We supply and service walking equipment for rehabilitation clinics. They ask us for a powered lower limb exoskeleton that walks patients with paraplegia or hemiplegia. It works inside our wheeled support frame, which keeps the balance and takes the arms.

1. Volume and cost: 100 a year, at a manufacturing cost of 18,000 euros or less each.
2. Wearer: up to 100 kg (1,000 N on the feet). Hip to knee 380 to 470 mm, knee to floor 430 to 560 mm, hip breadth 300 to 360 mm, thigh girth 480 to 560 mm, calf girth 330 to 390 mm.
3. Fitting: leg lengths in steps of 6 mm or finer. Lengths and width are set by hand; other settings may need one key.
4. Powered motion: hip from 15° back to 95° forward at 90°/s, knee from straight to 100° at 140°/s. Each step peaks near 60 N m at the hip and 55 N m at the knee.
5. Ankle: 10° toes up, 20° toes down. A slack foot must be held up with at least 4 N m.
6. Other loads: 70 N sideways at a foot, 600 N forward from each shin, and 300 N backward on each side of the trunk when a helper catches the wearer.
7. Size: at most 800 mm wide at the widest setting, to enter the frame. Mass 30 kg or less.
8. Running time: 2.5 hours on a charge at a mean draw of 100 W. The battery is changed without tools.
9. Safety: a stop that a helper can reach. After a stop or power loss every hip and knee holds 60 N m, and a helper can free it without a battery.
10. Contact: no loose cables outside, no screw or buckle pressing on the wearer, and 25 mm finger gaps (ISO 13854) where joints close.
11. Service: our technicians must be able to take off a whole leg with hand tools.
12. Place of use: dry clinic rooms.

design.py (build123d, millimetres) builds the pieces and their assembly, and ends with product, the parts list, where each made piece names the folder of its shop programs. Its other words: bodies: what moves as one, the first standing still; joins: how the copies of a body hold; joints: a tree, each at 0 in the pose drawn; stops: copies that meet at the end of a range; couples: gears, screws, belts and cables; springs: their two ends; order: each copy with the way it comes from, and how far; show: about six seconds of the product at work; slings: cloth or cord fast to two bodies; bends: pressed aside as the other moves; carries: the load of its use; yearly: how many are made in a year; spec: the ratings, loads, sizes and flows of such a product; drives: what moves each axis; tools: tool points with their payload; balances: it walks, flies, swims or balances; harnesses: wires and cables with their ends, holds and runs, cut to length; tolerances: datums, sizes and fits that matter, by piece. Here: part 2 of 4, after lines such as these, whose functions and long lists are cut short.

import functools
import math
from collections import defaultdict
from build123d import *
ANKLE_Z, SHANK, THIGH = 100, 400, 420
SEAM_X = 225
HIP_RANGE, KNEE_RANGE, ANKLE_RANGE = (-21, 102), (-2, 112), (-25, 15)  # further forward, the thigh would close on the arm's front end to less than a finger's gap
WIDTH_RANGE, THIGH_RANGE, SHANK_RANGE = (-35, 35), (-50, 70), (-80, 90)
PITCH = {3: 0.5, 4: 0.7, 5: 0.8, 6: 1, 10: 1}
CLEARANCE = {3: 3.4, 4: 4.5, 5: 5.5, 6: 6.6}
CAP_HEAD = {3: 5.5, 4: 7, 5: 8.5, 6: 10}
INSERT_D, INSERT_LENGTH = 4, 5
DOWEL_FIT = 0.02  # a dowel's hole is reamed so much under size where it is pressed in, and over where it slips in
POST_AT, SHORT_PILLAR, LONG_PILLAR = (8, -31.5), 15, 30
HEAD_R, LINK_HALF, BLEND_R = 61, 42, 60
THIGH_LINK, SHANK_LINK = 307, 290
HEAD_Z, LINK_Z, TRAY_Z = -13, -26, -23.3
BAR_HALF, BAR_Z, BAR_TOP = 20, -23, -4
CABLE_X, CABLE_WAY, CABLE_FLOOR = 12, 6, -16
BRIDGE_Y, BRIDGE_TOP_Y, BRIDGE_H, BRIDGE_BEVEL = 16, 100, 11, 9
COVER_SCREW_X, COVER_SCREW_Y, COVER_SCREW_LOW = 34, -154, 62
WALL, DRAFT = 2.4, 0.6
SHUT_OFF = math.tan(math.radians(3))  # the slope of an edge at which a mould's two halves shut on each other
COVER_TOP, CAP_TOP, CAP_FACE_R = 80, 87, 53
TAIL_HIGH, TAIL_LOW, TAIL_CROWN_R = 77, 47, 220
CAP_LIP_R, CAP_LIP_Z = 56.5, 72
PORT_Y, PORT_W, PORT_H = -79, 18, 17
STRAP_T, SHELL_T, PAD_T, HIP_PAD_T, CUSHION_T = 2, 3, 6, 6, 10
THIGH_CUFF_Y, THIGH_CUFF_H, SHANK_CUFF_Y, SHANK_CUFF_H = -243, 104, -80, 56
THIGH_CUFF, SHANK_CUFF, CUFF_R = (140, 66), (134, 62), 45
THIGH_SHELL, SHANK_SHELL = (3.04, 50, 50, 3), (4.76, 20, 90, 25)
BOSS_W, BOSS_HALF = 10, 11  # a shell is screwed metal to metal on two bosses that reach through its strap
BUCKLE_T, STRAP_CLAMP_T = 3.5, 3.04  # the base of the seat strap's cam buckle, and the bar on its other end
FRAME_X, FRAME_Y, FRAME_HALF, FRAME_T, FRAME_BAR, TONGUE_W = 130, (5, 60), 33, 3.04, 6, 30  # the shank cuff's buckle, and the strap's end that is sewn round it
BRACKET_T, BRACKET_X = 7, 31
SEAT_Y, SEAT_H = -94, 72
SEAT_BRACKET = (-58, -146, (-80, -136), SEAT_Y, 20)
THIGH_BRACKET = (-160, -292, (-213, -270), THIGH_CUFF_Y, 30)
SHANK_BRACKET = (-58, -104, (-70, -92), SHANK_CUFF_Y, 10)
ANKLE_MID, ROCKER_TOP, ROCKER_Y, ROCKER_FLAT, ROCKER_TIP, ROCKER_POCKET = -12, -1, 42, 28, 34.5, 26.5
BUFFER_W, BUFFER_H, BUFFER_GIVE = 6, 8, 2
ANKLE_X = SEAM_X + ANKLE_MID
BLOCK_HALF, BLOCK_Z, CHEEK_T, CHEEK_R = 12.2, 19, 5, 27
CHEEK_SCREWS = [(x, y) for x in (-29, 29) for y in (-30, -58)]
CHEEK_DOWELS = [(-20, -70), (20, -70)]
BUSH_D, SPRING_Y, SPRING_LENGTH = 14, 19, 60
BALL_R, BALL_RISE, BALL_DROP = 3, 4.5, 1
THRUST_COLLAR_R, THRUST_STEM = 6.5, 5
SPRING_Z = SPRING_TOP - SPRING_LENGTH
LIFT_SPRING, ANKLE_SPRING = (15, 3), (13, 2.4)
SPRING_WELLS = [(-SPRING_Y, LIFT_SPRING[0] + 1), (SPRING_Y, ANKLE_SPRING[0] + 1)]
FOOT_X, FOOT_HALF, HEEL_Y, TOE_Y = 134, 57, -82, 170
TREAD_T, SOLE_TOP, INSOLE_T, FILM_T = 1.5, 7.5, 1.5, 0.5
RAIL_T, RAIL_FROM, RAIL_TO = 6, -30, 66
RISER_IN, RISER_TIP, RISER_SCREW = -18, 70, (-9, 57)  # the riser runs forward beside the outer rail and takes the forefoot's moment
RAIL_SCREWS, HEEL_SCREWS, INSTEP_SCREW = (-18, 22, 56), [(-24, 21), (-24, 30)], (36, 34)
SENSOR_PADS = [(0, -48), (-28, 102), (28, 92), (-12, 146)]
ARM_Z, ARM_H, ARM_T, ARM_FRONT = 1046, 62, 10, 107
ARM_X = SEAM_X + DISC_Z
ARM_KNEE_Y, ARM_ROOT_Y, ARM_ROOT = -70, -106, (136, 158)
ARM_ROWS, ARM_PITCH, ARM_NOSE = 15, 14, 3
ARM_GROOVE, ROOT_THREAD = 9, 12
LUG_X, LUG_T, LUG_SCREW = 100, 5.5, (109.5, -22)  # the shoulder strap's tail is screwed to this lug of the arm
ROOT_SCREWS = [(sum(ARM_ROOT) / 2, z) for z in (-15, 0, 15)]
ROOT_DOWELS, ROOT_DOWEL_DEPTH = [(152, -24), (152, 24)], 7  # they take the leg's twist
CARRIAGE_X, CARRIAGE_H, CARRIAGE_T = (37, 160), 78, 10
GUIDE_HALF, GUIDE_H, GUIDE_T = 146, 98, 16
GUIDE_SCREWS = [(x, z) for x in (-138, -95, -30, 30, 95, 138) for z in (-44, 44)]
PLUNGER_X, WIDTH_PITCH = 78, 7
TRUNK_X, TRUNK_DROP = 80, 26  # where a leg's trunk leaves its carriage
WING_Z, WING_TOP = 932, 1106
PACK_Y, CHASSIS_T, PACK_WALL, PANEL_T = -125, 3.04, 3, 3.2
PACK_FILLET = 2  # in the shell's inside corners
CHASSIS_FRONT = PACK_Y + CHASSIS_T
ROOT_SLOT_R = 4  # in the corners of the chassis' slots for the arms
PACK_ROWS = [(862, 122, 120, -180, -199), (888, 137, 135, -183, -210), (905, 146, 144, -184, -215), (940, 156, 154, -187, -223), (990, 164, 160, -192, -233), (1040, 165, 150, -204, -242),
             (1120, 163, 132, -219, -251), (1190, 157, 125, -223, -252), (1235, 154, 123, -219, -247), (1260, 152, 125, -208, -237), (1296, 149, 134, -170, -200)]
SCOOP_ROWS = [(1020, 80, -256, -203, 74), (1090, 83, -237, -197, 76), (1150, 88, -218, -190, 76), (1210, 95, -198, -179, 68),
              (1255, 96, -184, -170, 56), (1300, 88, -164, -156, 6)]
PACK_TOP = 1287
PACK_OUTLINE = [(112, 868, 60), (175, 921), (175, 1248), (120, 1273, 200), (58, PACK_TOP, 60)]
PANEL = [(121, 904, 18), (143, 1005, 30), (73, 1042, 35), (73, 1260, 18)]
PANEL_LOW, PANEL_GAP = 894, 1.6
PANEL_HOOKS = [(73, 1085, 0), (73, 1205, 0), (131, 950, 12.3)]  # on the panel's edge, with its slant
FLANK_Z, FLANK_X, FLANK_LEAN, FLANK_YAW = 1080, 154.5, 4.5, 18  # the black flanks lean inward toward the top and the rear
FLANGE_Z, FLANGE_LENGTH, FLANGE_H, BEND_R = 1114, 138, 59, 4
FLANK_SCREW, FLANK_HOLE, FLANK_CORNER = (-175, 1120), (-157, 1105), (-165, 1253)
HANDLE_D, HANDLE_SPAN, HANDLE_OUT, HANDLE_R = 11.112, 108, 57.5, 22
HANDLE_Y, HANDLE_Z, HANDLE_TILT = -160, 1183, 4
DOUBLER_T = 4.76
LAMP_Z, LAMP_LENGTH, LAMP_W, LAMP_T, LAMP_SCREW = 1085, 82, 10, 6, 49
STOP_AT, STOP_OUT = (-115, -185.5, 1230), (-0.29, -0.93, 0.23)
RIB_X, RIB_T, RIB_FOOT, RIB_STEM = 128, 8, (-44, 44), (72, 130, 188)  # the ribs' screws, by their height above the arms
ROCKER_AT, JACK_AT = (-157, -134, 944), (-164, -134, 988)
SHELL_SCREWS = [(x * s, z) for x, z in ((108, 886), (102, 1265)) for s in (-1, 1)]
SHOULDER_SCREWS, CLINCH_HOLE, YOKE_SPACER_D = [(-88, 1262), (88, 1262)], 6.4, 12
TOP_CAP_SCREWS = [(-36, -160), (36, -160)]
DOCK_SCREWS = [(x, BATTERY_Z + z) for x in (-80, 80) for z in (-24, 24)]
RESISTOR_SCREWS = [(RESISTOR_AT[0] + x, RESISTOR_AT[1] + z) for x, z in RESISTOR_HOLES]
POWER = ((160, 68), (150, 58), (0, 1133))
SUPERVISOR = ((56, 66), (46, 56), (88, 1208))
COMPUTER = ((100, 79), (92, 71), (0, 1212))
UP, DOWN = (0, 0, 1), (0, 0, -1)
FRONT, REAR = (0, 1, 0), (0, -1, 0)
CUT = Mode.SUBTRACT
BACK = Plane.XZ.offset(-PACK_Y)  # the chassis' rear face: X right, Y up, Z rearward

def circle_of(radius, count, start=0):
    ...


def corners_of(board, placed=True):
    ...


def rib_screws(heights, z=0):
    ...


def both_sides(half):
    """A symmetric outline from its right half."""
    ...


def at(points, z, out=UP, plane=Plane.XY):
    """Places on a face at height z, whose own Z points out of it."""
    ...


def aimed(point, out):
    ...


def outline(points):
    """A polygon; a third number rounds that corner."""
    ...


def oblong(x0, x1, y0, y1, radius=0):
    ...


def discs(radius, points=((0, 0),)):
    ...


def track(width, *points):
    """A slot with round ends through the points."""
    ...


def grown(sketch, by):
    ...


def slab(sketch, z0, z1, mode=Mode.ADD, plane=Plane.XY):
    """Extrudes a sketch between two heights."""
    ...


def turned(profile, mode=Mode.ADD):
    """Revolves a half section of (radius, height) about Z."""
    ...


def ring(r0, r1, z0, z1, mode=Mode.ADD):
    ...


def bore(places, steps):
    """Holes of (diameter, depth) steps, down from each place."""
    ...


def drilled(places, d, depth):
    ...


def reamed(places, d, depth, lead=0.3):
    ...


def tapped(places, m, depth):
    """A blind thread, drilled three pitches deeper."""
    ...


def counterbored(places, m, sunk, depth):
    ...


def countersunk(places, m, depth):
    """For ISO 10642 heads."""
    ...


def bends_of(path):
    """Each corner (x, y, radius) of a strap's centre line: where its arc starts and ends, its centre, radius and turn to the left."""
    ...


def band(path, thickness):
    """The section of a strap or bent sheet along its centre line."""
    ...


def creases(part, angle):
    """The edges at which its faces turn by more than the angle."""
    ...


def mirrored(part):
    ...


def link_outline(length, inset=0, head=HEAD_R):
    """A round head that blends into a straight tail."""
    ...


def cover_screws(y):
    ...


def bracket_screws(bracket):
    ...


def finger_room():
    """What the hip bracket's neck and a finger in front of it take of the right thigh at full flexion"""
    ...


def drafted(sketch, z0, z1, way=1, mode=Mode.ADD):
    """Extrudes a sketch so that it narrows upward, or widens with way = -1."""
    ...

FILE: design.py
@functools.cache
def cover_body(length, inset):
    """A round head and a crowned tail that falls toward the link's end; with an inset, the room inside."""
    slope = math.degrees(math.atan2(TAIL_HIGH - TAIL_LOW, length - HEAD_R))
    crown = Plane((0, -HEAD_R, TAIL_HIGH), x_dir=(1, 0, 0), z_dir=Vector(REAR).rotate(Axis.X, slope))
    low = -1 if inset else 0
    with BuildPart() as body:
        drafted(link_outline(length, inset, HEAD_R - 0.4), low, 100)
        slab(discs(TAIL_CROWN_R - inset, [(0, -TAIL_CROWN_R)]), -150, length, Mode.INTERSECT, crown)
        fillet(body.faces().sort_by(Axis.Z)[-1].edges(), 6 - inset)
        slab(oblong(-70, 70, -70, 70), COVER_TOP - 1 - inset, 100, CUT)
        drafted(discs(HEAD_R - inset), low, COVER_TOP - low)
    return body.part


def cover_bosses(length):
    """Y and lower end of each pair of bosses; a pillar reaches from each down to the link or the bridge"""
    return [(COVER_SCREW_Y, LONG_PILLAR), (COVER_SCREW_LOW - length, BRIDGE_H + SHORT_PILLAR)]


def cover_notches(length, ports):
    """Where the bridge's ends and the service ports show."""
    y0, y1 = BRIDGE_Y - length - 0.3, BRIDGE_TOP_Y - length + 0.4
    with BuildPart() as notches:
        slab(outline([(y0 - 0.7, -1), (y1 + 0.2, -1), (y1, BRIDGE_H - BRIDGE_BEVEL + 0.2), (y1 - BRIDGE_BEVEL, BRIDGE_H + 0.2), (y0, BRIDGE_H + 0.2)]), -100, 100, plane=Plane.YZ)
        if ports:
            slab(outline([(PORT_Y + y, z) for y, z in both_sides([(PORT_W / 2 + 0.7, -1), (PORT_W / 2, PORT_H)])]), -100, 100, plane=Plane.YZ)
    return notches.part


def cover(length, ports):
    """Open toward the link and under the cap."""
    with BuildPart() as bosses:
        for y, z in cover_bosses(length):
            for x, _ in cover_screws(y):
                drafted(discs(3.5, [(x, y)]), z, COVER_TOP, -1)
                drafted(oblong(x, 1.3 * x, y - 0.5, y + 0.5), z + 1, COVER_TOP, -1)
                bore(at([(x, y)], z, DOWN), [(INSERT_D, 0), (INSERT_D, INSERT_LENGTH), (3, 55)])
        add(cover_body(length, WALL - 0.4), mode=Mode.INTERSECT)
    with BuildPart() as shell:
        add(cover_body(length, 0))
        add(cover_body(length, WALL), mode=CUT)
        add(bosses.part)
        turned([(CAP_LIP_R, CAP_LIP_Z), (HEAD_R - 1.6, CAP_LIP_Z), (HEAD_R - 1.4, COVER_TOP), (CAP_LIP_R + 0.8, COVER_TOP), (CAP_LIP_R + 0.1, COVER_TOP - 1.5)])  # the cap's hooks catch under this lip
        add(cover_notches(length, ports), mode=CUT)
        slab(track(2, (0, 22 - length), (0, 62 - length)), 30, 70, CUT)  # vent slit
    return shell.part


def make_thigh_cover():
    return cover(THIGH_LINK, False)


def make_shank_cover():
    return cover(SHANK_LINK, True)


def make_port_plug():
    with BuildPart() as plug:  # its groove slides onto the cover's wall
        slab(oblong(-WALL - 1.2, 1.2, -PORT_W / 2 - 1, PORT_W / 2 + 1), 0, PORT_H + 1)
        slab(oblong(-WALL - 0.15, 0.15, -PORT_W, PORT_W), 0, PORT_H + 1, CUT)
        slab(oblong(-WALL - 1, 1, 0.2 - PORT_W / 2, PORT_W / 2 - 0.2), 0, PORT_H - 0.1)
    return plug.part


def cap_tab(barb):
    r, z = CAP_LIP_R - 0.2, CAP_LIP_Z - 0.1
    tip = [(r + barb, z - 0.8), (r + barb, z - 0.4), (r, z + 0.2)] if barb else []  # ramped both ways
    with BuildPart() as tab:
        slab(outline([(r - 1.35, COVER_TOP + 3.5), (r - 1.2, z - 2.5), (r - 0.15, z - 2.5), *tip, (r, COVER_TOP), (r + 2, COVER_TOP)]), -5, 5, plane=Plane.XZ)
        slab(outline(both_sides([(3.8, z - 3), (4.1, CAP_TOP)])), 0, HEAD_R, Mode.INTERSECT, Plane.YZ)
    return tab.part


def cap_notch():
    with BuildPart() as notch:  # a thumbnail lifts the cap here, to reach the brake's lever
        extrude(Pos(0, 0, COVER_TOP - 1) * Rot(0, 0, -45) * oblong(HEAD_R - 2.8, HEAD_R + 2, -9, 9, 1), amount=2, taper=10)
    return notch.part


def make_joint_cap():
    rim = HEAD_R - 0.8
    with BuildPart() as cap:
        turned([(0, CAP_TOP), (CAP_FACE_R, CAP_TOP, 2), (rim, COVER_TOP + 1.5, 1.5), (rim, COVER_TOP), (rim - WALL - 0.4, COVER_TOP), (rim - WALL - 0.4, COVER_TOP + 0.6),
                (CAP_FACE_R - 0.8, CAP_TOP - WALL, WALL), (0, CAP_TOP - WALL)])
        for barb, start in ((0.6, 0), (0, 90)):  # two snap hooks, and two tabs that centre it
            with PolarLocations(0, 2, start):
                add(cap_tab(barb))
        add(cap_notch(), mode=CUT)
    return cap.part


# Cuffs: X runs from the bracket's face toward the other leg, Y forward


def strap_screws(bracket):
    return [(0, bracket[3] - bracket[4]), (0, bracket[3] + bracket[4])]


def cuff_screws(bracket, middle=0):
    return [(x, middle + y) for x in (-BOSS_HALF, BOSS_HALF) for y in (-bracket[4], bracket[4])]


def cuff_bosses(bracket, middle=0, more=0):
    with BuildSketch() as bosses:
        for y in (middle - bracket[4], middle + bracket[4]):
            add(track(BOSS_W + more, (-BOSS_HALF, y), (BOSS_HALF, y)))
    return bosses.sketch


def strap_bracket(bracket, boss=0, relief=None):
    top, bottom, _, middle, _ = bracket
    with BuildPart() as plate:
        slab(oblong(-39, 39, bottom, top, 8), 0, BRACKET_T)
        if relief:
            slab(relief, 0, BRACKET_T, CUT)
        chamfer(plate.edges().group_by(Axis.Z)[-1], 3)
        countersunk(at(bracket_screws(bracket), BRACKET_T), 4, BRACKET_T)
        if boss:
            slab(cuff_bosses(bracket, middle), BRACKET_T, BRACKET_T + boss)
        drilled(at(cuff_screws(bracket, middle) if boss else strap_screws(bracket), BRACKET_T + boss), 5, BRACKET_T + boss)
    return plate.part


@functools.cache
def make_seat_bracket():
    top, bottom = SEAT_BRACKET[:2]
    with BuildPart() as plate:
        add(strap_bracket(SEAT_BRACKET, relief=finger_room()))  # it lies face down, so this is the left one
        for side in (-1, 1):
            slab(oblong(side * 6, side * 25, bottom + 6, top - 18, 5), 0, BRACKET_T - 2, CUT)
    return plate.part


def make_mirrored_seat_bracket():
    return mirrored(make_seat_bracket())


def make_thigh_cuff_bracket():
    top = THIGH_BRACKET[0]
    with BuildPart() as plate:
        add(strap_bracket(THIGH_BRACKET, STRAP_T))
        slab(oblong(-18, 18, top - 29, top - 8, 5), 0, BRACKET_T, CUT)
        slab(oblong(-25, 25, THIGH_CUFF_Y - 22, THIGH_CUFF_Y + 22, 5), 0, BRACKET_T - 2, CUT)
        drilled(at(cover_screws(COVER_SCREW_LOW - THIGH_LINK), BRACKET_T), 6.5, BRACKET_T)  # the cover's lower screws come out through these
    return plate.part


def make_shank_cuff_bracket():
    return strap_bracket(SHANK_BRACKET, 2 * STRAP_T)


LAP = STRAP_T + 0.1  # from layer to layer, where hook and loop closes


def wrap_path(cuff):
    """A band that passes behind the shell. Its rear end comes round to the front; its front end goes over that and round to the rear."""
    (wide, half), near = cuff, STRAP_T / 2
    far, front, radius = wide - near, half - near, CUFF_R - near
    under = [(CUFF_R + 1, front - LAP), (far - LAP, front - LAP, radius - LAP), (far - LAP, -front, radius - LAP)]
    return [*under, (near, -front, radius), (near, front, radius), (far, front, radius), (far, -front - LAP, radius), (CUFF_R + 14, -front - LAP)]


def cinch_path(cuff):
    """A band that passes behind the shell. Its front end is sewn round the buckle's front bar; its rear end goes round the rear bar and back onto itself."""
    near = STRAP_T / 2
    front, radius, inner, outer = cuff[1] - near, CUFF_R - near, FRAME_X - 4, FRAME_X + 4
    slot, window = FRAME_Y[0] + FRAME_BAR + near, FRAME_Y[1] - FRAME_BAR - near
    loop = [(inner - 32, front - LAP), (inner - 12, front - LAP, 4), (inner - 3, window, 4), (outer, window, 3), (outer, front, 3)]
    return [*loop, (near, front, radius), (near, -front, radius), (inner, -front, radius - 6), (inner, slot, 3), (outer, slot, 3), (outer, -front - LAP, radius - 4), (CUFF_R + 14, -front - LAP)]


def cradle_path(cuff, depth, rear, front, straight):
    """The line that lies so deep inside the cuff's outer side."""
    radius, flat = CUFF_R - depth, cuff[1] - CUFF_R

    def wing(way, angle, end):
        reach, turn = radius * math.tan(math.radians(angle / 2)), math.radians(angle)
        return [(depth, way * (flat + reach), radius), (depth + (reach + end) * math.sin(turn), way * (flat + reach + (reach + end) * math.cos(turn)))]

    return [*wing(-1, rear, 3)[::-1], *wing(1, front, straight)]


def shell_path(cuff, shell):
    return cradle_path(cuff, STRAP_T + shell[0] / 2, *shell[1:])


def pad_path(cuff, shell):
    """The pad stands out past both ends of its shell."""
    thickness, rear, front, straight = shell
    return cradle_path(cuff, STRAP_T + thickness + PAD_T / 2, rear + 8, *((front + 8, straight) if front < 90 else (front, straight + 5)))


SEAT_X, SEAT_TAIL = SEAM_X + LINK_Z - BRACKET_T - STRAP_T / 2, 80
# screwed down on the right; on the left it runs through a cam buckle and has a tail to let out
SEAT_STRAP = [(SEAT_X, 16), (SEAT_X, -62, 70), (90, -124, 260), (-90, -124, 260), (BUCKLE_T - SEAT_X, -62, 64), (BUCKLE_T - SEAT_X, SEAT_TAIL)]


def cuff_shell(cuff, shell, height, bracket):
    with BuildPart() as plate:
        slab(band(shell_path(cuff, shell), shell[0]), -height / 2, height / 2)
        fillet(plate.edges().filter_by(lambda edge: abs(edge.length - shell[0]) < 0.01), 2.5)
        slab(discs(CLEARANCE[5] / 2, cuff_screws(bracket)), 0, 10, CUT, Plane.YZ)
    return plate.part


def cuff_pad(cuff, shell, height, bracket):
    with BuildPart() as pad:
        slab(band(pad_path(cuff, shell), PAD_T), -height / 2, height / 2)
        slab(discs(5.25, cuff_screws(bracket)), 0, 15, CUT, Plane.YZ)  # the screws' heads lie sunk in the foam
    return pad.part


def cuff_strap(path, height, bracket):
    with BuildPart() as strap:
        slab(band(path, STRAP_T), -height / 2, height / 2)
        fillet(strap.edges().filter_by(Axis.Y).filter_by(lambda edge: abs(edge.center().X - path[-1][0]) < 0.01), height / 4)
        slab(cuff_bosses(bracket, more=0.2), -1, 10, CUT, Plane.YZ)
    return strap.part


def make_thigh_cuff_shell():
    return cuff_shell(THIGH_CUFF, THIGH_SHELL, THIGH_CUFF_H - 8, THIGH_BRACKET)  # a shallow cradle, which takes the side of any thigh


def make_thigh_cuff_pad():
    return cuff_pad(THIGH_CUFF, THIGH_SHELL, THIGH_CUFF_H, THIGH_BRACKET)


def make_thigh_cuff_strap():
    return cuff_strap(wrap_path(THIGH_CUFF), THIGH_CUFF_H, THIGH_BRACKET)


def make_shank_cuff_shell():
    return cuff_shell(SHANK_CUFF, SHANK_SHELL, SHANK_CUFF_H, SHANK_BRACKET)  # reaches to the shin's crest; the leg swings in behind it from the inner side


def make_shank_cuff_pad():
    return cuff_pad(SHANK_CUFF, SHANK_SHELL, SHANK_CUFF_H + 6, SHANK_BRACKET)


def make_shank_cuff_strap():
    half, edge, front = TONGUE_W / 2, SHANK_CUFF_H / 2, SHANK_CUFF[1]
    with BuildPart() as strap:
        add(cuff_strap(cinch_path(SHANK_CUFF), SHANK_CUFF_H, SHANK_BRACKET))
        for way in (-1, 1):  # its front end narrows to pass the buckle's window
            slab(outline([(FRAME_X - 32, way * edge), (FRAME_X - 8, way * half), (FRAME_X + 8, way * half), (FRAME_X + 8, way * edge)]), -front, 20 - front, CUT, Plane.XZ)
            slab(oblong(FRAME_X - 40, FRAME_X, front - 20, front - STRAP_T - 0.05), way * half, way * edge, CUT)
    return strap.part


def make_cuff_buckle():
    rear, front = FRAME_Y
    with BuildPart() as buckle:
        slab(outline([(rear, -FRAME_HALF, 5), (front, -FRAME_HALF, 8), (front, FRAME_HALF, 8), (rear, FRAME_HALF, 5)]), -FRAME_T / 2, FRAME_T / 2)
        slab(oblong(rear + FRAME_BAR, rear + FRAME_BAR + 5, -SHANK_CUFF_H / 2 - 0.5, SHANK_CUFF_H / 2 + 0.5, 0.5), -FRAME_T, FRAME_T, CUT)
        slab(oblong(rear + 21, front - FRAME_BAR, -TONGUE_W / 2 - 1, TONGUE_W / 2 + 1, 1), -FRAME_T, FRAME_T, CUT)
    return buckle.part


def make_buckle_pad():
    with BuildPart() as pad:  # keeps the buckle off the shin
        slab(oblong(FRAME_Y[0] + 12, FRAME_Y[1] - 10, -FRAME_HALF, FRAME_HALF, 3), 0, PAD_T)
    return pad.part


def make_cuff_plate():
    with BuildPart() as plate:
        slab(oblong(-29, 29, -31, 31, 8), 0, STRAP_T)
        slab(cuff_bosses(SHANK_BRACKET, more=0.3), 0, STRAP_T, CUT)
    return plate.part


def keeper(height, length):
    half = (STRAP_T + LAP) / 2
    with BuildPart() as loop:
        slab(oblong(-half - 2.2, half + 2.2, -height / 2 - 4, height / 2 + 4, 2), -length / 2, length / 2)
        slab(oblong(-half, half, -height / 2, height / 2), -length / 2, length / 2, CUT)
    return loop.part


def make_strap_keeper():
    return keeper(SHANK_CUFF_H, 12)


def make_thigh_strap_keeper():
    return keeper(THIGH_CUFF_H, 24)


def make_seat_strap():
    with BuildPart() as strap:
        slab(band(SEAT_STRAP, STRAP_T), -SEAT_H / 2, SEAT_H / 2)
        slab(discs(CLEARANCE[5] / 2, [(0, -SEAT_BRACKET[4]), (0, SEAT_BRACKET[4])]), 0, SEAM_X, CUT, Plane.YZ)
    return strap.part


CAM_HALF, CAM_Y = 40.5, (9, 23)


def make_seat_buckle():
    """The strap runs along Y; the sprung cam that bites it is drawn shut, as one with the frame"""
    with BuildPart() as buckle:
        slab(oblong(-CAM_HALF, CAM_HALF, -9, CAM_Y[1], 3), 0, BUCKLE_T)
        slab(oblong(-CAM_HALF, CAM_HALF, *CAM_Y, 3), BUCKLE_T, 9)
        fillet(buckle.edges().group_by(Axis.Z)[-1], 1.5)
        slab(oblong(3 - CAM_HALF, CAM_HALF - 3, 0, 30), BUCKLE_T, BUCKLE_T + STRAP_T - 0.3, CUT)
        countersunk(at(both_sides([(SEAT_BRACKET[4], 0)]), BUCKLE_T), 5, BUCKLE_T)
    return buckle.part


def make_left_seat_pad():
    with BuildPart() as pad:  # the buckle lies 6.5 deep in it
        slab(oblong(-CAM_HALF - 9, CAM_HALF + 9, -9, CAM_Y[1] + 9, 12), 0, CUSHION_T)
        slab(oblong(-CAM_HALF, CAM_HALF, *CAM_Y, 3), 0, CUSHION_T, CUT)
    return pad.part


def make_strap_clamp():
    with BuildPart() as bar:
        slab(oblong(4 - SEAT_H / 2, SEAT_H / 2 - 4, -10, 10, 5), 0, STRAP_CLAMP_T)
        countersunk(at(both_sides([(SEAT_BRACKET[4], 0)]), STRAP_CLAMP_T), 5, STRAP_CLAMP_T)
    return bar.part


def make_right_seat_pad():
    with BuildPart() as pad:  # covers the strap's clamp
        slab(oblong(-SEAT_H / 2, SEAT_H / 2, -16, 22, 10), 0, CUSHION_T)
    return pad.part


# Ankle and foot; the foot's pieces are the right foot's, round the middle of its sole under the ankle


def under_rocker(reach, angle):
    """A point of the rocker's flat underside, with the toes so far up."""
    return reach * math.cos(math.radians(angle)), ANKLE_Z - reach * math.sin(math.radians(angle))


BUFFER_Y, LAND_Z = under_rocker(ROCKER_FLAT, ANKLE_RANGE[1])
BUFFER_Z = LAND_Z + BUFFER_GIVE - BUFFER_H
BUFFER_SLOT = [(BUFFER_Y + BUFFER_W, LAND_Z - BUFFER_W / 2), (BUFFER_Y + BUFFER_W, BUFFER_Z), (BUFFER_Y, BUFFER_Z), (BUFFER_Y, LAND_Z)]


def make_ankle_buffer():
    half = (ROCKER_TOP - BAR_Z) / 2
    with BuildPart() as buffer:  # 95 Shore A: it meets the rocker 4 degrees before the stop, and takes up 55 N m on the way
        slab(oblong(0, BUFFER_W, 0, BUFFER_H), -half, half, plane=Plane.YZ)
    return buffer.part


def make_ankle_block():
    down, up = ANKLE_RANGE
    heel = under_rocker(-ROCKER_FLAT, down)
    # at each stop the rocker lies flat on a land; in front of the land is the buffer's slot
    front = [(35, LAND_Z - (35 - BUFFER_Y) / 2), *BUFFER_SLOT, under_rocker(22, up)]
    rear = [under_rocker(-23, down), heel, (-35, heel[1] + (35 + heel[0]) * math.tan(math.radians(up + down)))]
    side = [(-33, BLOCK_Z, 4), (33, BLOCK_Z, 4), *front, *both_sides([(19, 79, 5), (9.5, 79, 2), (9.5, 26, 3.5)]), *rear]
    with BuildPart() as block:
        slab(outline(side), -BLOCK_HALF, BLOCK_HALF, plane=Plane.YZ)
        for y, d in SPRING_WELLS:
            drilled(at([(0, y)], ANKLE_Z), d, ANKLE_Z - SPRING_Z)  # spring wells
        drilled(at([(0, 0)], BLOCK_Z, DOWN), 10.5, 10)
        drilled(at([(0, -SPRING_Y), (0, SPRING_Y)], BLOCK_Z, DOWN), 5, SPRING_Z - BLOCK_Z)
        drilled(at([(y, ANKLE_Z + z) for y, z in CHEEK_SCREWS], BLOCK_HALF, plane=Plane.YZ), 3 - PITCH[3], 2 * BLOCK_HALF)
        for way, out in ((1, UP), (-1, DOWN)):
            drilled(at([(y, ANKLE_Z + z) for y, z in CHEEK_SCREWS], way * BLOCK_HALF, out, Plane.YZ), 3, 8.5)
            reamed(at([(y, ANKLE_Z + z) for y, z in CHEEK_DOWELS], way * BLOCK_HALF, out, Plane.YZ), 6 - DOWEL_FIT, 7)
    return block.part


def make_ankle_cheek():
    with BuildPart() as cheek:
        flank = math.radians(15)  # the flanks rise to the round top at this angle
        with BuildSketch():
            Circle(CHEEK_R)
            add(outline(both_sides([(33, BLOCK_Z - ANKLE_Z, 4), (35, CHEEK_R / math.sin(flank) - 35 / math.tan(flank), 40), (CHEEK_R * math.cos(flank), CHEEK_R * math.sin(flank))])))
        extrude(amount=CHEEK_T)
        turned([(0, CHEEK_T), (CHEEK_R - 1, CHEEK_T), (CHEEK_R - 1, CHEEK_T + 1), (CHEEK_R - 4, CHEEK_T + 4), (0, CHEEK_T + 4)])
        reamed(at([(0, 0)], 0, DOWN), 12.02, 6, 0.5)  # holds the ankle pin
        reamed(at(CHEEK_DOWELS, 0, DOWN), 6 + DOWEL_FIT, 4)  # dowels take the stop's force off the screws
        countersunk(at(CHEEK_SCREWS, CHEEK_T), 3, CHEEK_T)
    return cheek.part


def make_ankle_bush():
    with BuildPart() as bush:  # sold oversize, drawn as it sits in its 14 H7 seat
        turned([(6.02, -8), (6.8, -8), (7, -7.4), (7, 0), (10, 0), (10, 1), (6.02, 1)])
    return bush.part


def ankle_coil(outside, wire):
    with BuildPart() as spring:  # the room that its coils take
        ring(outside / 2 - wire, outside / 2, 0, SPRING_LENGTH)
        chamfer(spring.edges().filter_by(GeomType.CIRCLE), wire / 4)
    return spring.part


def make_ankle_spring():
    return ankle_coil(*ANKLE_SPRING)


def make_toe_lift_spring():
    return ankle_coil(*LIFT_SPRING)


def thrust_profile(outside, wire):
    """Half section of a thrust pin, up to its ball: a stem that centres it in the spring, a collar and a neck."""
    stem = outside / 2 - wire - 0.1
    return [(stem - 0.5, -THRUST_STEM), (stem, -wire), (stem, 0), (THRUST_COLLAR_R, 0), (THRUST_COLLAR_R, 1), (BALL_R, 3), (BALL_R, BALL_RISE)]


def thrust_pin(outside, wire):
    with BuildPart() as pin:  # its greased ball turns in the rocker, so that the spring's end stays square
        turned([(0, -THRUST_STEM), *thrust_profile(outside, wire), (0, BALL_RISE)])
        with Locations((0, 0, BALL_RISE)):
            Sphere(BALL_R, arc_size1=0, align=None)
    return pin.part


def make_front_thrust_pin():
    return thrust_pin(*ANKLE_SPRING)


def make_rear_thrust_pin():
    return thrust_pin(*LIFT_SPRING)


def make_foot_riser():
    with BuildPart() as riser:
        slab(outline([(RISER_IN, -31, 6), (16, -31, 6), (16, 31, 6), (-2, RISER_TIP, 7), (RISER_IN, RISER_TIP, 7)]), SOLE_TOP, BLOCK_Z)
        drilled(at([RISER_SCREW], BLOCK_Z), 5, BLOCK_Z)
        drilled(at([(0, -SPRING_Y), (0, SPRING_Y)], BLOCK_Z), CLEARANCE[5], BLOCK_Z)
        slab(oblong(-9, 9, -11, 11, 5), SOLE_TOP, BLOCK_Z, CUT)  # way for the sensor's leads
    return riser.part


EAR_X = ANKLE_X - FOOT_X
RAIL_X = FOOT_HALF - RAIL_T / 2


def foot_outline(ears):
    """Round heel and toe; with ears, also the seats of the two rails and the ankle."""
    half, edge, rear = FOOT_HALF - RAIL_T - 0.5, FOOT_HALF + 1, RAIL_FROM - 1
    outer = [(46, rear, 7), (EAR_X + 16, rear, 6), (EAR_X + 16, -rear, 6), (EAR_X - 2, RISER_TIP, 12), (half, RISER_TIP + 20, 30)]
    inner = [(-half, RAIL_TO + 9, 7), (-edge, RAIL_TO + 2, 3), (-edge, rear, 3), (-46, rear, 7)]
    if not ears:
        outer, inner = [(half, 46, 200)], [(-half, 46, 200)]
    return outline([(-43, HEEL_Y, 42), (43, HEEL_Y, 42), *outer, (half, TOE_Y, 48), (-half, TOE_Y, 34), *inner])


def film_outline(more=0):
    """Four pressure zones and their tracks to the ankle"""
    heel, ball, edge, toe = SENSOR_PADS
    fork = (0, 70)
    with BuildSketch() as film:
        add(discs(11 + more, SENSOR_PADS))
        for way in ((heel, fork, toe), (ball, fork, edge), ((0, 0), (EAR_X, 0))):
            add(track(9 + 2 * more, *way))
    return film.sketch


@functools.cache
def make_right_sole():
    with BuildPart() as sole:
        slab(foot_outline(True), TREAD_T, SOLE_TOP)
        slab(film_outline(0.5), SOLE_TOP - FILM_T, SOLE_TOP, CUT)
        countersunk(at([(EAR_X, -SPRING_Y), (EAR_X, SPRING_Y), (EAR_X + RISER_SCREW[0], RISER_SCREW[1])], TREAD_T, DOWN), 5, SOLE_TOP)
        countersunk(at([(side * RAIL_X, y) for side in (-1, 1) for y in RAIL_SCREWS], TREAD_T, DOWN), 3, SOLE_TOP)
    return sole.part


def make_left_sole():
    return mirrored(make_right_sole())

def make_tread():
    with BuildPart() as tread:
        slab(foot_outline(True), 0, TREAD_T)
    return tread.part


def make_insole():
    with BuildPart() as insole:
        slab(foot_outline(False), 0, INSOLE_T)
    return insole.part


def make_pressure_sensor():
    with BuildPart() as film:
        slab(film_outline(), 0, FILM_T)
    return film.part


def make_foot_rail():
    y, z = INSTEP_SCREW
    side = [(RAIL_FROM, SOLE_TOP), (RAIL_TO, SOLE_TOP), (RAIL_TO, 22, 5), (y + 17, 26, 7), (y + 13, z + 12, 9), (y - 12, z + 12, 9), (y - 20, 32, 10), (RAIL_FROM, 36, 5)]
    with BuildPart() as rail:
        slab(outline(side), -RAIL_T / 2, RAIL_T / 2)
        drilled(at([*HEEL_SCREWS, INSTEP_SCREW], RAIL_T / 2), 3, RAIL_T)
        drilled(at([(-8, 24), (13, 24)], RAIL_T / 2), CLEARANCE[4], RAIL_T)
        slab(track(5, (y, 17), (y + 8, 17)), -RAIL_T / 2, RAIL_T / 2, CUT)
        tapped([aimed((y, SOLE_TOP, 0), REAR) for y in RAIL_SCREWS], 3, 7)
    return rail.part


HEEL_RISE, HEEL_BAND_H, HEEL_T = 20, 26, 1.5  # the band climbs toward the heel
HEEL_BAND = both_sides([(FOOT_HALF + HEEL_T / 2, RAIL_FROM + 13), (FOOT_HALF + HEEL_T / 2, HEEL_Y - 16, FOOT_HALF - 2)])
HEEL_PLANE = Plane((0, 0, 4), x_dir=(1, 0, 0), z_dir=Vector(UP).rotate(Axis.X, -HEEL_RISE))  # its lower edge
# Strap and tongue lap by hook and loop over the whole arch: they open to lay the foot in, and let out to 120 above the insole
INSTEP_X, INSTEP_TOP, INSTEP_R, INSTEP_END = FOOT_HALF + STRAP_T / 2, 80, 30, 47
INSTEP_STRAP = [(INSTEP_X, INSTEP_SCREW[1] - 9), (INSTEP_X, INSTEP_TOP, INSTEP_R), (-INSTEP_X - STRAP_T, INSTEP_TOP, INSTEP_R), (-INSTEP_X - STRAP_T, INSTEP_END)]
INSTEP_TONGUE = [(-INSTEP_X, INSTEP_SCREW[1] - 9), *[(x, INSTEP_TOP - STRAP_T, INSTEP_R - STRAP_T) for x in (-INSTEP_X, INSTEP_X - STRAP_T)], (INSTEP_X - STRAP_T, INSTEP_END)]


def make_heel_band():
    with BuildPart() as heel:
        slab(band(HEEL_BAND, HEEL_T), 0, 90)
        slab(oblong(-70, 70, -120, 60), 0, HEEL_BAND_H, Mode.INTERSECT, HEEL_PLANE)
        slab(discs(CLEARANCE[3] / 2, HEEL_SCREWS), -70, 70, CUT, Plane.YZ)
    return heel.part


def instep(path):
    with BuildPart() as strap:  # 25 mm webbing
        slab(band(path, STRAP_T), -12.5, 12.5)
        slab(discs(CLEARANCE[3] / 2, [(INSTEP_SCREW[1], 0)]), -70, 70, CUT, Plane.YZ)
    return strap.part


def make_instep_strap():
    return instep(INSTEP_STRAP)


def make_instep_tongue():
    return instep(INSTEP_TONGUE)


# Pelvis: the right side, round the arm's middle height

ARM_IN = ARM_X - ARM_T
ARM_SLANT = ARM_X - ARM_ROOT[1]  # the arm turns in at 45 degrees by this much
ARM_WAY = [(ARM_X - ARM_T / 2, ARM_FRONT - 8), (ARM_X - ARM_T / 2, ARM_KNEE_Y + 2), (ARM_X - ARM_T / 2 - 62, ARM_KNEE_Y - 60)]
ARM_HOLES = [(k * ARM_PITCH, z) for k in range(-3, 8) for z in (-ARM_ROWS, ARM_ROWS)]
WING_SCREWS = both_sides([(1.5 * ARM_PITCH, 0)])  # they hold waist belt and wing on the arm
LUG_SCREWS = [(LUG_SCREW[0], way * LUG_SCREW[1]) for way in (-1, 1)]
CARRIAGE_Y = PACK_Y - 0.1


def make_pelvic_arm():
    plan = [(ARM_X, ARM_FRONT), (ARM_X, ARM_KNEE_Y, 6), (ARM_ROOT[1], ARM_KNEE_Y - ARM_SLANT, 7), (ARM_ROOT[1], CARRIAGE_Y), (ARM_ROOT[0], CARRIAGE_Y),
            (ARM_ROOT[0], ARM_ROOT_Y - LUG_T, 7), (LUG_X, ARM_ROOT_Y - LUG_T, 2), (LUG_X, ARM_ROOT_Y, 2), (ARM_IN - ARM_SLANT, ARM_ROOT_Y, 7), (ARM_IN, ARM_ROOT_Y + ARM_SLANT, 7), (ARM_IN, ARM_FRONT)]
    with BuildPart() as arm:
        slab(outline(plan), -ARM_H / 2, ARM_H / 2)
        chamfer(arm.edges().filter_by(Axis.X).group_by(Axis.Y)[-1], ARM_NOSE)
        for way in (-1, 1):  # the trunk lies in whichever groove is underneath
            slab(track(CABLE_WAY, *ARM_WAY), way * (ARM_H / 2 - ARM_GROOVE), way * ARM_H / 2, CUT)
        counterbored(at(ARM_HOLES, ARM_IN, DOWN, Plane.YZ), 5, 5.2, ARM_T)
        drilled(at(WING_SCREWS, ARM_IN, DOWN, Plane.YZ), 5, ARM_T)
        drilled([aimed((x, ARM_ROOT_Y, z), FRONT) for x, z in LUG_SCREWS], 5, LUG_T)
        tapped([aimed((x, CARRIAGE_Y, z), REAR) for x, z in ROOT_SCREWS], 6, ROOT_THREAD)
        reamed([aimed((x, CARRIAGE_Y, z), REAR) for x, z in ROOT_DOWELS], 6 + DOWEL_FIT, ROOT_DOWEL_DEPTH + 0.5)
    return arm.part


def make_carriage():
    with BuildPart() as carriage:
        slab(oblong(*CARRIAGE_X, -CARRIAGE_H / 2, CARRIAGE_H / 2, 3), 0, CARRIAGE_T)
        countersunk(at(ROOT_SCREWS, CARRIAGE_T), 6, CARRIAGE_T)
        reamed(at(ROOT_DOWELS, 0, DOWN), 6 - DOWEL_FIT, CARRIAGE_T)
        drilled(at([(PLUNGER_X + x, 0) for x in range(WIDTH_RANGE[0], WIDTH_RANGE[1] + 1, WIDTH_PITCH)], CARRIAGE_T), 5.1, CARRIAGE_T)
        for way in (-1, 1):
            slab(track(CABLE_WAY, (TRUNK_X, way * TRUNK_DROP), (ARM_ROOT[0] + 1, way * TRUNK_DROP)), 0, CARRIAGE_T - 2, CUT)
            slab(track(CABLE_WAY, (TRUNK_X, way * TRUNK_DROP), (TRUNK_X + 14, way * TRUNK_DROP)), 0, CARRIAGE_T, CUT)
            slab(track(7, (PLUNGER_X + WIDTH_RANGE[0] + 1, way * 12), (PLUNGER_X + WIDTH_RANGE[1] - 1, way * 12)), 0, CARRIAGE_T, CUT)  # for the M5 stop screw
    return carriage.part


GUIDE_FLOOR = CARRIAGE_T + 0.25
GUIDE_CLIP = (-137, 20)


def make_pelvic_guide():
    with BuildPart() as guide:  # the chassis closes its channel to a box, which carries the twist between the hips
        slab(oblong(-GUIDE_HALF, GUIDE_HALF, -GUIDE_H / 2, GUIDE_H / 2, 2), 0, GUIDE_T)
        slab(oblong(-160, 160, -CARRIAGE_H / 2 - 0.1, CARRIAGE_H / 2 + 0.1), 0, GUIDE_FLOOR, CUT)
        for side in (-1, 1):
            slab(track(13, (side * (TRUNK_X + WIDTH_RANGE[0] - 8), -TRUNK_DROP), (side * (TRUNK_X + WIDTH_RANGE[1] + 12), -TRUNK_DROP)), 0, GUIDE_T, CUT)
            drilled(at([(side * PLUNGER_X, 0)], GUIDE_T), 10, GUIDE_T)  # M10 x 1 for the index plunger
            drilled(at([(side * PLUNGER_X, 12)], GUIDE_T), 5, GUIDE_T)
        tapped(at(GUIDE_SCREWS, 0, DOWN), 4, 10.5)
        drilled(at([GUIDE_CLIP], GUIDE_T), 3, GUIDE_T)
        drilled(at(rib_screws(RIB_FOOT), GUIDE_T), CLEARANCE[4], GUIDE_T)
    return guide.part


def make_index_plunger_body():
    with BuildPart() as body:
        with BuildSketch():
            RegularPolygon(6, 6, major_radius=False)
        extrude(amount=20)
        slab(discs(5), -5.5, 0)
        drilled(at([(0, 0)], 20), 5.05, 26)
    return body.part


def make_index_plunger_pin():
    with BuildPart() as pin:  # its knob stands in the battery bay; pulled and turned a quarter, it stays out, and both hands are free for the leg
        turned([(0, -10.5), (2, -10.5), (2.5, -10), (2.5, 20), (6, 20), (6, 32), (10.5, 35), (10.5, 40, 2), (0, 40)])
    return pin.part


def wing_path(depth, radii=(32, 20)):
    """The line that lies so far inside the pelvic arm."""
    lean, (side, rear) = depth * math.tan(math.radians(22.5)), radii
    return [(ARM_IN - depth, 58), (ARM_IN - depth, ARM_ROOT_Y + ARM_SLANT + lean, side - depth), (ARM_IN - ARM_SLANT - lean, ARM_ROOT_Y + depth, rear - depth), (84, ARM_ROOT_Y + depth)]


WING, WING_PAD, CUSHION = wing_path(SHELL_T / 2), wing_path(SHELL_T + HIP_PAD_T / 2), wing_path(SHELL_T + HIP_PAD_T + CUSHION_T / 2, (32, 32))
WING_FRONT, CUSHION_Z, TAIL_EDGE = 50, 985, 134
WING_CREST = [(WING_FRONT, WING_TOP - 4, 16), (-45, WING_TOP), (-120, WING_TOP)]
KEY_HOLES, KEY_HOLE = [(y, z) for y, z in ARM_HOLES if y < WING_FRONT], CAP_HEAD[5] + 1  # the hip bracket's screws go in and out through wing and padding


def wing(path, thickness, side_view, *openings):
    with BuildPart() as piece:
        slab(band(path, thickness), -200, WING_TOP - ARM_Z)
        slab(outline([(y, z - ARM_Z, *r) for y, z, *r in [*side_view, *WING_CREST]]), 0, ARM_X, Mode.INTERSECT, Plane.YZ)
        for opening in openings:
            slab(opening, 150, ARM_X, CUT, Plane.YZ)
    return piece.part


@functools.cache
def make_right_hip_wing():
    with BuildPart() as shell:
        add(wing(WING, SHELL_T, [(-120, WING_Z), (30, WING_Z, 30), (WING_FRONT, CUSHION_Z, 30)], discs(CLEARANCE[5] / 2, WING_SCREWS), discs(KEY_HOLE / 2, KEY_HOLES)))
        slab(discs(CLEARANCE[5] / 2, [LUG_SCREW]), 0, -PACK_Y, CUT, Plane.XZ)
    return shell.part


def make_left_hip_wing():
    return mirrored(make_right_hip_wing())


@functools.cache
def make_right_hip_pad():
    with BuildPart() as pad:  # belt, strap tail and their screws lie sunk in its two notches
        add(wing(WING_PAD, HIP_PAD_T, [(-120, 900), (-12, 900, 40), (30, WING_Z, 30), (WING_FRONT, CUSHION_Z, 30)], oblong(-48, 70, -ARM_ROWS - 5, ARM_ROWS + 5, 5)))
        slab(oblong(70, TAIL_EDGE, LUG_SCREW[1] - 17, 80, 3), 0, -PACK_Y, CUT, Plane.XZ)
    return pad.part


def make_left_hip_pad():
    return mirrored(make_right_hip_pad())


@functools.cache
def make_right_hip_cushion():
    with BuildPart() as cushion:  # covers the screws of belt and strap tail
        add(wing(CUSHION, CUSHION_T, [(-120, CUSHION_Z), (WING_FRONT, CUSHION_Z, 16)], discs(KEY_HOLE / 2, KEY_HOLES)))
        slab(oblong(70, TAIL_EDGE, LUG_SCREW[1] + 14, 80, 3), 0, -PACK_Y, CUT, Plane.XZ)
    return cushion.part


def make_left_hip_cushion():
    return mirrored(make_right_hip_cushion())


# Backpack


def row_at(rows, z):
    """The row at any height, on a smooth curve through the given rows."""
    k = max(i for i in range(len(rows) - 1) if i == 0 or rows[i][0] <= z)
    slope = lambda i, j: (rows[min(i + 1, len(rows) - 1)][j] - rows[max(i - 1, 0)][j]) / (rows[min(i + 1, len(rows) - 1)][0] - rows[max(i - 1, 0)][0])
    h = rows[k + 1][0] - rows[k][0]
    t = (z - rows[k][0]) / h
    return [(1 + 2 * t) * (1 - t) ** 2 * rows[k][j] + t * (1 - t) ** 2 * h * slope(k, j) + t * t * (3 - 2 * t) * rows[k + 1][j] + t * t * (t - 1) * h * slope(k + 1, j) for j in range(len(rows[0]))]


def evenly(rows, count):
    return [row_at(rows, rows[0][0] + (rows[-1][0] - rows[0][0]) * k / (count - 1)) for k in range(count)]


def back_y(x, z):
    """Where the back's outer face lies."""
    *_, half, corner, spine = row_at(PACK_ROWS, z)
    radius = (half**2 + (corner - spine) ** 2) / (2 * (corner - spine))
    return spine + radius - math.sqrt(radius**2 - x**2)


def pack_section(z, wide, half, corner, spine, inset):
    front = PACK_Y + inset
    with BuildSketch(Plane.XY.offset(z)) as section:
        with BuildLine():
            Polyline((half, corner), (wide, front), (-wide, front), (-half, corner))
            ThreePointArc((-half, corner), (0, spine), (half, corner))
        make_face()
        fillet(section.vertices().group_by(Axis.Y)[0], 9 - inset)
    return section.sketch


@functools.cache
def pack_body(inset=0):
    """The backpack's bulk, or what lies so deep inside it."""
    sections = []
    for z, wide, half, corner, spine in evenly(PACK_ROWS, 15):
        deep = inset * math.hypot(1, row_at(PACK_ROWS, z + 1)[-1] - spine)
        sections.append(pack_section(z, wide - inset, half - inset, corner + 0.6 * deep, spine + deep, inset))
    with BuildPart() as body:
        loft(sections)
    return body.part


@functools.cache
def scoops(inset=0):
    """What is hollowed out of the two shoulders, beside the spine."""
    sections = []
    for z, x, y, shoulder, flank in evenly(SCOOP_ROWS, 8):
        edge = y + (shoulder - y) * (180 - x) / (150 - x)
        sections.append(Plane.XY.offset(z) * outline([(x - inset, y + inset, 3 + inset), (flank - inset, -290), (180, -290), (180, edge + 1.3 * inset)]))
    with BuildPart() as hollow:
        loft(sections)
        mirror(about=Plane.YZ)
    return hollow.part


def rearward(sketch, y0, y1, taper, mode=Mode.ADD):
    """Extrudes a view from behind from y0 to y1; it narrows by the taper."""
    return extrude(Plane.XZ.offset(-y0) * sketch, amount=y0 - y1, taper=taper, mode=mode)


def pack_outline(inset=0):
    sketch = outline(both_sides(PACK_OUTLINE))
    return grown(sketch, -inset) if inset else sketch


def panel_outline(more):
    return grown(outline(both_sides([(0, PANEL_LOW, 900), *PANEL])), more)


def hook_places():
    """X out across the panel's edge, Y forward from its outer face."""
    return [Pos(side * x, back_y(x, z), z) * Rot(0, 90 - side * (90 - slant), 0) for x, z, slant in PANEL_HOOKS for side in (-1, 1)]


def cored_boss(x, z, y, deep):
    """A boss for an M3 insert, from y rearward into the wall."""
    with BuildPart() as boss:
        rearward(discs(3.6, [(x, z)]), y, y - deep - 8, -DRAFT)
        bore([aimed((x, y, z), FRONT)], [(INSERT_D, 0), (INSERT_D, INSERT_LENGTH), (3.4, deep)])
    return boss.part


def flank_plane(side, yaw=FLANK_YAW):
    """The outer face of a black flank: X along y (backward on the left), Y up the slope from the floor's level, Z outward."""
    lean = math.radians(FLANK_LEAN)
    slope = Vector(-side * math.sin(lean), 0, math.cos(lean))
    leaning = Plane(Vector(side * FLANK_X, HANDLE_Y, FLANK_Z), x_dir=(0, side, 0), z_dir=(side * math.cos(lean), 0, math.sin(lean)))
    return Plane(leaning.location * Rot(0, -side * yaw, 0) * Pos(-side * HANDLE_Y, -FLANK_Z, 0))


def flank_out(y, depth):
    """How far the yaw brings a flank outward at y, so deep under its face."""
    return (y - HANDLE_Y) * math.tan(math.radians(FLANK_YAW)) - depth / math.cos(math.radians(FLANK_YAW))


def flank_top(y, gap=0):
    """A point of a flank's upper edge, which rises toward the front as its notch in the shell must"""
    return y, FLANK_CORNER[1] + gap + (y - FLANK_CORNER[0]) * SHUT_OFF


def on_flank(side, points):
    return [(side * y, *rest) for y, *rest in points]


HANDLE_FEET = [(HANDLE_Y + y, HANDLE_Z + z) for y, z in circle_of(HANDLE_SPAN / 2, 2, 90 - HANDLE_TILT)]
FLANK_REAR = [(-138, 1086), (-183, 1112, 14), (-184, 1150, 150), (-170, 1225, 150), FLANK_CORNER]
LAMP_PLANE = Plane((0, back_y(0, LAMP_Z), LAMP_Z), x_dir=(1, 0, 0), z_dir=(0, -80, back_y(0, LAMP_Z + 40) - back_y(0, LAMP_Z - 40)))
STOP_PLANE = Plane(STOP_AT, x_dir=(-STOP_OUT[1], STOP_OUT[0], 0), z_dir=STOP_OUT)
ROCKER_PLANE = Plane(ROCKER_AT, x_dir=(0.03, -1, 0), z_dir=(-1, -0.03, -0.2))
JACK_PLANE = Plane(JACK_AT, x_dir=(0.06, -1, 0), z_dir=(-1, -0.06, -0.09))
FLOOR_PLANE = Plane(Pos(0, PACK_Y + 1, PACK_OUTLINE[0][1]) * Rot(180 - DRAFT, 0, 0))
FINGER_HOLE, FINGER_AT = 22, (0, 56)  # a finger goes in from below and pushes the back panel off
ROOF_PLANE = Plane(Pos(0, PACK_Y + 1, PACK_TOP) * Rot(DRAFT, 0, 0) * Pos(0, -PACK_Y - 1, 0))
SEAT_T, STOP_HOLE, JACK_HOLE, ROOF_VENT, ROOF_VENTS = 3.5, 16.5, 8.2, 20, [(-13, -160), (13, -160)]


def side_hole(sketch, side):
    extrude(Plane.YZ.offset(side * 146) * sketch, amount=side * 30, taper=-DRAFT, mode=CUT)


def stop_seat(radius, z, way, flare):
    """A cone on the stop button's axis that opens from a flat seat."""
    with BuildPart() as cone:
        turned([(0, z), (radius, z), (radius + flare, z + way), (0, z + way)])
    return STOP_PLANE * cone.part


@functools.cache
def shell_outside():
    """The shell as a solid, with a pocket for each opening."""
    with BuildPart() as pocket:
        rearward(panel_outline(PANEL_GAP / 2 - 0.5), -175, -270, -DRAFT)
        add(pack_body(PANEL_T), mode=CUT)
    with BuildPart() as solid:
        add(pack_body())
        rearward(pack_outline(), PACK_Y + 1, -300, DRAFT, Mode.INTERSECT)
        add(scoops(), mode=CUT)
        add(pocket.part, mode=CUT)
        add(stop_seat(12.5, 0, -3, 1.5))
        add(stop_seat(13, 0, 4, 3), mode=CUT)
        slab(discs(6.5), -2, 0, plane=JACK_PLANE)
        slab(oblong(-6, 6, -8.5, 8.5, 1), -2, 0, plane=ROCKER_PLANE)
        _, y, z = ROCKER_AT
        side_hole(oblong(y - 4.2, y + 4.3, z - 6.6, z + 7.3), -1)
        for side in (-1, 1):
            for k in range(6):  # vents
                side_hole(track(2.3, (-172 + k, 930 + 6.5 * k), (-148 + k, 930 + 6.5 * k)), side)
    return solid.part


@functools.cache
def shell_room():
    """The hollow of the shell, with the notches that are open toward the front."""
    with BuildPart() as catch:  # the panel hooks behind one rib and lies on the other
        rearward(oblong(-0.1, 10, -1, 1), 15, -6, -DRAFT)
        rearward(oblong(-6, 10, 7, 9), 12, -6, -DRAFT)
    low, high, lean = ARM_Z - CARRIAGE_H / 2 - 1, ARM_Z + CARRIAGE_H / 2 + 3, 12 * SHUT_OFF
    notch = [(-124, low - lean), (-136, low), (-136, ARM_Z - 5 - lean), (-146, ARM_Z - 5, 2), (-146, ARM_Z + 5, 2), (-136, ARM_Z + 5 + lean), (-136, high), (-124, high + lean)]
    flank = [(-110, 1069.3), *[(y - 0.3, z - 0.3, *r) for y, z, *r in FLANK_REAR[1:-1]], flank_top(FLANK_CORNER[0] - 0.3, 0.3), flank_top(-110, 0.3)]
    with BuildPart() as room:
        add(pack_body(PACK_WALL))
        rearward(pack_outline(PACK_WALL), PACK_Y + 1, -300, DRAFT, Mode.INTERSECT)
        add(scoops(PACK_WALL), mode=CUT)
        fillet(creases(room.part, 30).filter_by(lambda edge: edge.center().Y < PACK_Y), PACK_FILLET)
        add(stop_seat(10.5, -SEAT_T, 3, 2), mode=CUT)
        add(stop_seat(11, -SEAT_T, -4, 2.5))
        slab(outline([(-10, -7.3), (6.5, -6.5), (6.5, 6.5), (-10, 7.3)]), -8, -SEAT_T, plane=JACK_PLANE)
        for x, z in SHELL_SCREWS:
            add(cored_boss(x, z, PACK_Y - LONG_PILLAR, 33 if z < ARM_Z else 18), mode=CUT)
        with Locations(*hook_places()):
            add(catch.part, mode=CUT)
        for side in (-1, 1):
            slab(outline(on_flank(side, flank)), -6.5, 12, plane=flank_plane(side))
            slab(outline(notch), side * 147, side * 170, plane=Plane.YZ)  # the carriage slides out here
    return room.part


def make_backpack_shell():
    with BuildPart() as shell:
        add(shell_outside())
        add(shell_room(), mode=CUT)
        drilled(at([(0, 0)], 1, plane=STOP_PLANE), STOP_HOLE, 6)
        drilled(at([(0, 0)], 1, plane=JACK_PLANE), JACK_HOLE, 6)
        drilled(at([FINGER_AT], 1, plane=FLOOR_PLANE), FINGER_HOLE, 6)
        drilled(at(TOP_CAP_SCREWS, 1, plane=ROOF_PLANE), CLEARANCE[3], 6)
        drilled(at(ROOF_VENTS, 1, plane=ROOF_PLANE), ROOF_VENT, 6)  # warm air leaves through the top cap
    return shell.part


HOOK_FACE, HOOK_REACH, HOOK_HALF = -0.45, 15.1, 4


def hook_taper(y0, y1):
    """A hook seen across the panel's edge: it narrows toward its tip"""
    return outline([(y, z) for z, y in both_sides([(HOOK_HALF - y * SHUT_OFF, y) for y in (y0, y1)])])


def make_back_panel():
    with BuildPart() as hook:  # ramped both ways, so that the panel is pushed off by hand to change the battery
        slab(outline([(-2.1, 1), (HOOK_FACE, 1.3), (-0.25, HOOK_REACH), (0.35, HOOK_REACH + 0.7), (0.35, HOOK_REACH + 1), (-0.6, 19), (-1.8, 19)]), -5, 5)
        slab(hook_taper(0, 20), -5, 5, Mode.INTERSECT, Plane.YZ)
    end = (LAMP_LENGTH - LAMP_W) / 2
    with BuildPart() as panel:
        rearward(panel_outline(-PANEL_GAP / 2 + 0.4), -175, -270, DRAFT)
        add(pack_body(), mode=Mode.INTERSECT)
        add(pack_body(PANEL_T), mode=CUT)
        with Locations(*hook_places()):
            add(hook.part)
        rearward(track(LAMP_W + 0.04, (0, LAMP_Z - end), (0, LAMP_Z + end + 0.4)), LAMP_PLANE.origin.Y + 10, -270, -DRAFT, CUT)
    return panel.part


def make_light_bar():
    with BuildPart() as bar:
        with BuildSketch():
            SlotOverall(LAMP_LENGTH, LAMP_W, rotation=90)
        extrude(amount=LAMP_T)
    return bar.part


def flank_x(z, y, depth):
    return FLANK_X - (z - FLANK_Z) * math.tan(math.radians(FLANK_LEAN)) + flank_out(y, depth)


BASE_Z, BASE_FRONT = WING_TOP + 3, CHASSIS_FRONT + SHELL_T


def make_backpack_base():
    with BuildPart() as base:
        slab(outline(both_sides([(flank_x(z, CHASSIS_FRONT, SHELL_T + 0.2), z) for z in (BASE_Z, 1300)])), 0, SHELL_T)
        slab(pack_outline(), 0, SHELL_T, Mode.INTERSECT)
        drilled(at(SHELL_SCREWS[2:], SHELL_T), CLEARANCE[3], SHELL_T)
        drilled(at(SHOULDER_SCREWS, SHELL_T), CLEARANCE[5], SHELL_T)
        drilled(at(rib_screws(RIB_STEM, ARM_Z), SHELL_T), 8.5, SHELL_T)
        drilled(at(RESISTOR_SCREWS, SHELL_T), CLEARANCE[3], SHELL_T)
        slab(oblong(-60, 60, 1130, 1250, 15), 0, SHELL_T, CUT)  # under the yoke
    return base.part


def make_flank():
    with BuildPart() as flank:  # flares forward round the wearer's ribs
        slab(outline([(PACK_Y - 0.3, BASE_Z), (PACK_Y - 0.3, 1086), *FLANK_REAR, flank_top(-116), (-113, 1205, 200), (-96, BASE_Z, 3)]), -SHELL_T / 2, SHELL_T / 2)
        drilled(at(HANDLE_FEET, SHELL_T / 2), 18.5, SHELL_T)  # the handle's washers pass through and seat on the chassis
        drilled(at([FLANK_SCREW, FLANK_HOLE], SHELL_T / 2), CLEARANCE[3], SHELL_T)
    return flank.part


def make_top_cap():
    with BuildPart() as cap:
        slab(outline(both_sides([(55, -136, 8), (55, -188, 14), (0, -197, 150)])), 0, 17)
        fillet(cap.edges().group_by(Axis.Z)[-1], 5)
        slab(oblong(-29, 29, -186, -139, 4), 0, 14, CUT)
        for z in (4, 9):
            slab(oblong(-24, 24, -142, -130), z, z + 2.5, CUT)  # air outlets
        drilled(at(TOP_CAP_SCREWS, 0, DOWN), 4, 8)
    return cap.part


FOLD = Vector(PACK_Y + CHASSIS_T / 2, flank_out(PACK_Y + CHASSIS_T / 2, SHELL_T + CHASSIS_T / 2))
FLANGE = [(FOLD.X, FOLD.Y - 9), (FOLD.X, FOLD.Y, BEND_R + CHASSIS_T / 2), tuple(FOLD - Vector(FLANGE_H, 0).rotate(Axis.Z, FLANK_YAW))[:2]]


def chassis_outline():
    """The chassis' flat face: windows for the arms' roots and trunks, and a relief at each end of the flanges."""
    root = ARM_ROOT[0] + WIDTH_RANGE[0] - ROOT_SLOT_R
    low, high = ARM_Z - ARM_H / 2 - 0.5, ARM_Z + ARM_H / 2 + 0.5
    fold = lambda v, depth: tuple(flank_plane(1, 0).from_local_coords((0, v, -depth)))[::2]
    tangent, top = -bends_of(FLANGE)[0][0].Y, FLANGE_Z + FLANGE_LENGTH
    half = [(110, 868, 55), (139, 891, 25), (156, 935, 150), (164, 990, 100), (165, low, 2), (root - 5, low, ROOT_SLOT_R), (root - 5, low + 11, ROOT_SLOT_R), (root, low + 15, 2), (root, high, ROOT_SLOT_R), (164, high, 2), (163, FLANGE_Z - 13, 2),
            (*fold(FLANGE_Z - 13, tangent + 18), 6), (*fold(FLANGE_Z, tangent + 18), 6), fold(FLANGE_Z, tangent), fold(top, tangent), (*fold(top, tangent + 5), 6), (126, 1268, 4), (58, PACK_TOP - 1, 60)]
    with BuildSketch() as plate:
        add(outline(both_sides(half)))
        for window in ((-66, 66, 898, 984), (-64, 64, 1104, 1164), (-36, 36, 1184, 1262)):
            add(oblong(*window, 10), mode=CUT)
        add(discs(CLEARANCE[3] / 2, SHELL_SCREWS), mode=CUT)
        add(discs(CLEARANCE[4] / 2, [(x, ARM_Z + z) for x, z in GUIDE_SCREWS + rib_screws(RIB_FOOT + RIB_STEM)]), mode=CUT)
        add(discs(2.1, corners_of(POWER) + corners_of(SUPERVISOR) + corners_of(COMPUTER)), mode=CUT)  # for M3 clinch standoffs
    return plate.sketch


def make_chassis():
    with BuildPart() as chassis:
        slab(chassis_outline(), -CHASSIS_T, 0, plane=BACK)
        for side in (-1, 1):  # flanges that carry the handles
            plane = flank_plane(side)
            across = Plane(flank_plane(side, 0).location * Plane.XZ.location)
            slab(band(on_flank(side, FLANGE), CHASSIS_T), -FLANGE_Z, -FLANGE_Z - FLANGE_LENGTH, plane=across)
            slab(outline(on_flank(side, FLANGE_TRIM)), -10, 0, CUT, plane)
            drilled(at(on_flank(side, HANDLE_FEET), 0, plane=plane), CLEARANCE[6], 8)
            drilled(at(on_flank(side, [FLANK_SCREW]), 0, plane=plane), 3, 8)
        drilled(at(DOCK_SCREWS + RESISTOR_SCREWS, 0, plane=BACK), 3, CHASSIS_T)
        drilled(at(SHOULDER_SCREWS, 0, plane=BACK), CLINCH_HOLE, CHASSIS_T)
    return chassis.part


FLANGE_TRIM = [(-183, 1130), (-162, 1260), (-190, 1260), (-190, 1130)]  # clears the shell's shoulder
HANDLE = [(-HANDLE_SPAN / 2, 0), (-HANDLE_SPAN / 2, HANDLE_OUT), (HANDLE_SPAN / 2, HANDLE_OUT), (HANDLE_SPAN / 2, 0)]
HANDLE_THREAD = 18


def make_handle():
    with BuildPart() as handle:
        with BuildLine(Plane.YZ) as path:
            FilletPolyline(*HANDLE, radius=HANDLE_R)
        sweep(discs(HANDLE_D / 2, [(0, -HANDLE_SPAN / 2)]), path.line)
        tapped(at([(0, -HANDLE_SPAN / 2), (0, HANDLE_SPAN / 2)], 0, DOWN), 6, HANDLE_THREAD)
    return handle.part


def make_handle_doubler():
    with BuildPart() as plate:  # spreads the moment of the handle's feet along the flange
        slab(outline([(-129, FLANGE_Z, 3), (-129, FLANGE_Z + FLANGE_LENGTH - 2, 3), (-163, FLANGE_Z + FLANGE_LENGTH - 2, 5), (-177, 1165, 20), (-177, 1128, 4), (-164, FLANGE_Z, 4)]), -DOUBLER_T / 2, DOUBLER_T / 2)
        drilled(at(HANDLE_FEET, DOUBLER_T / 2), CLEARANCE[6], DOUBLER_T)
    return plate.part
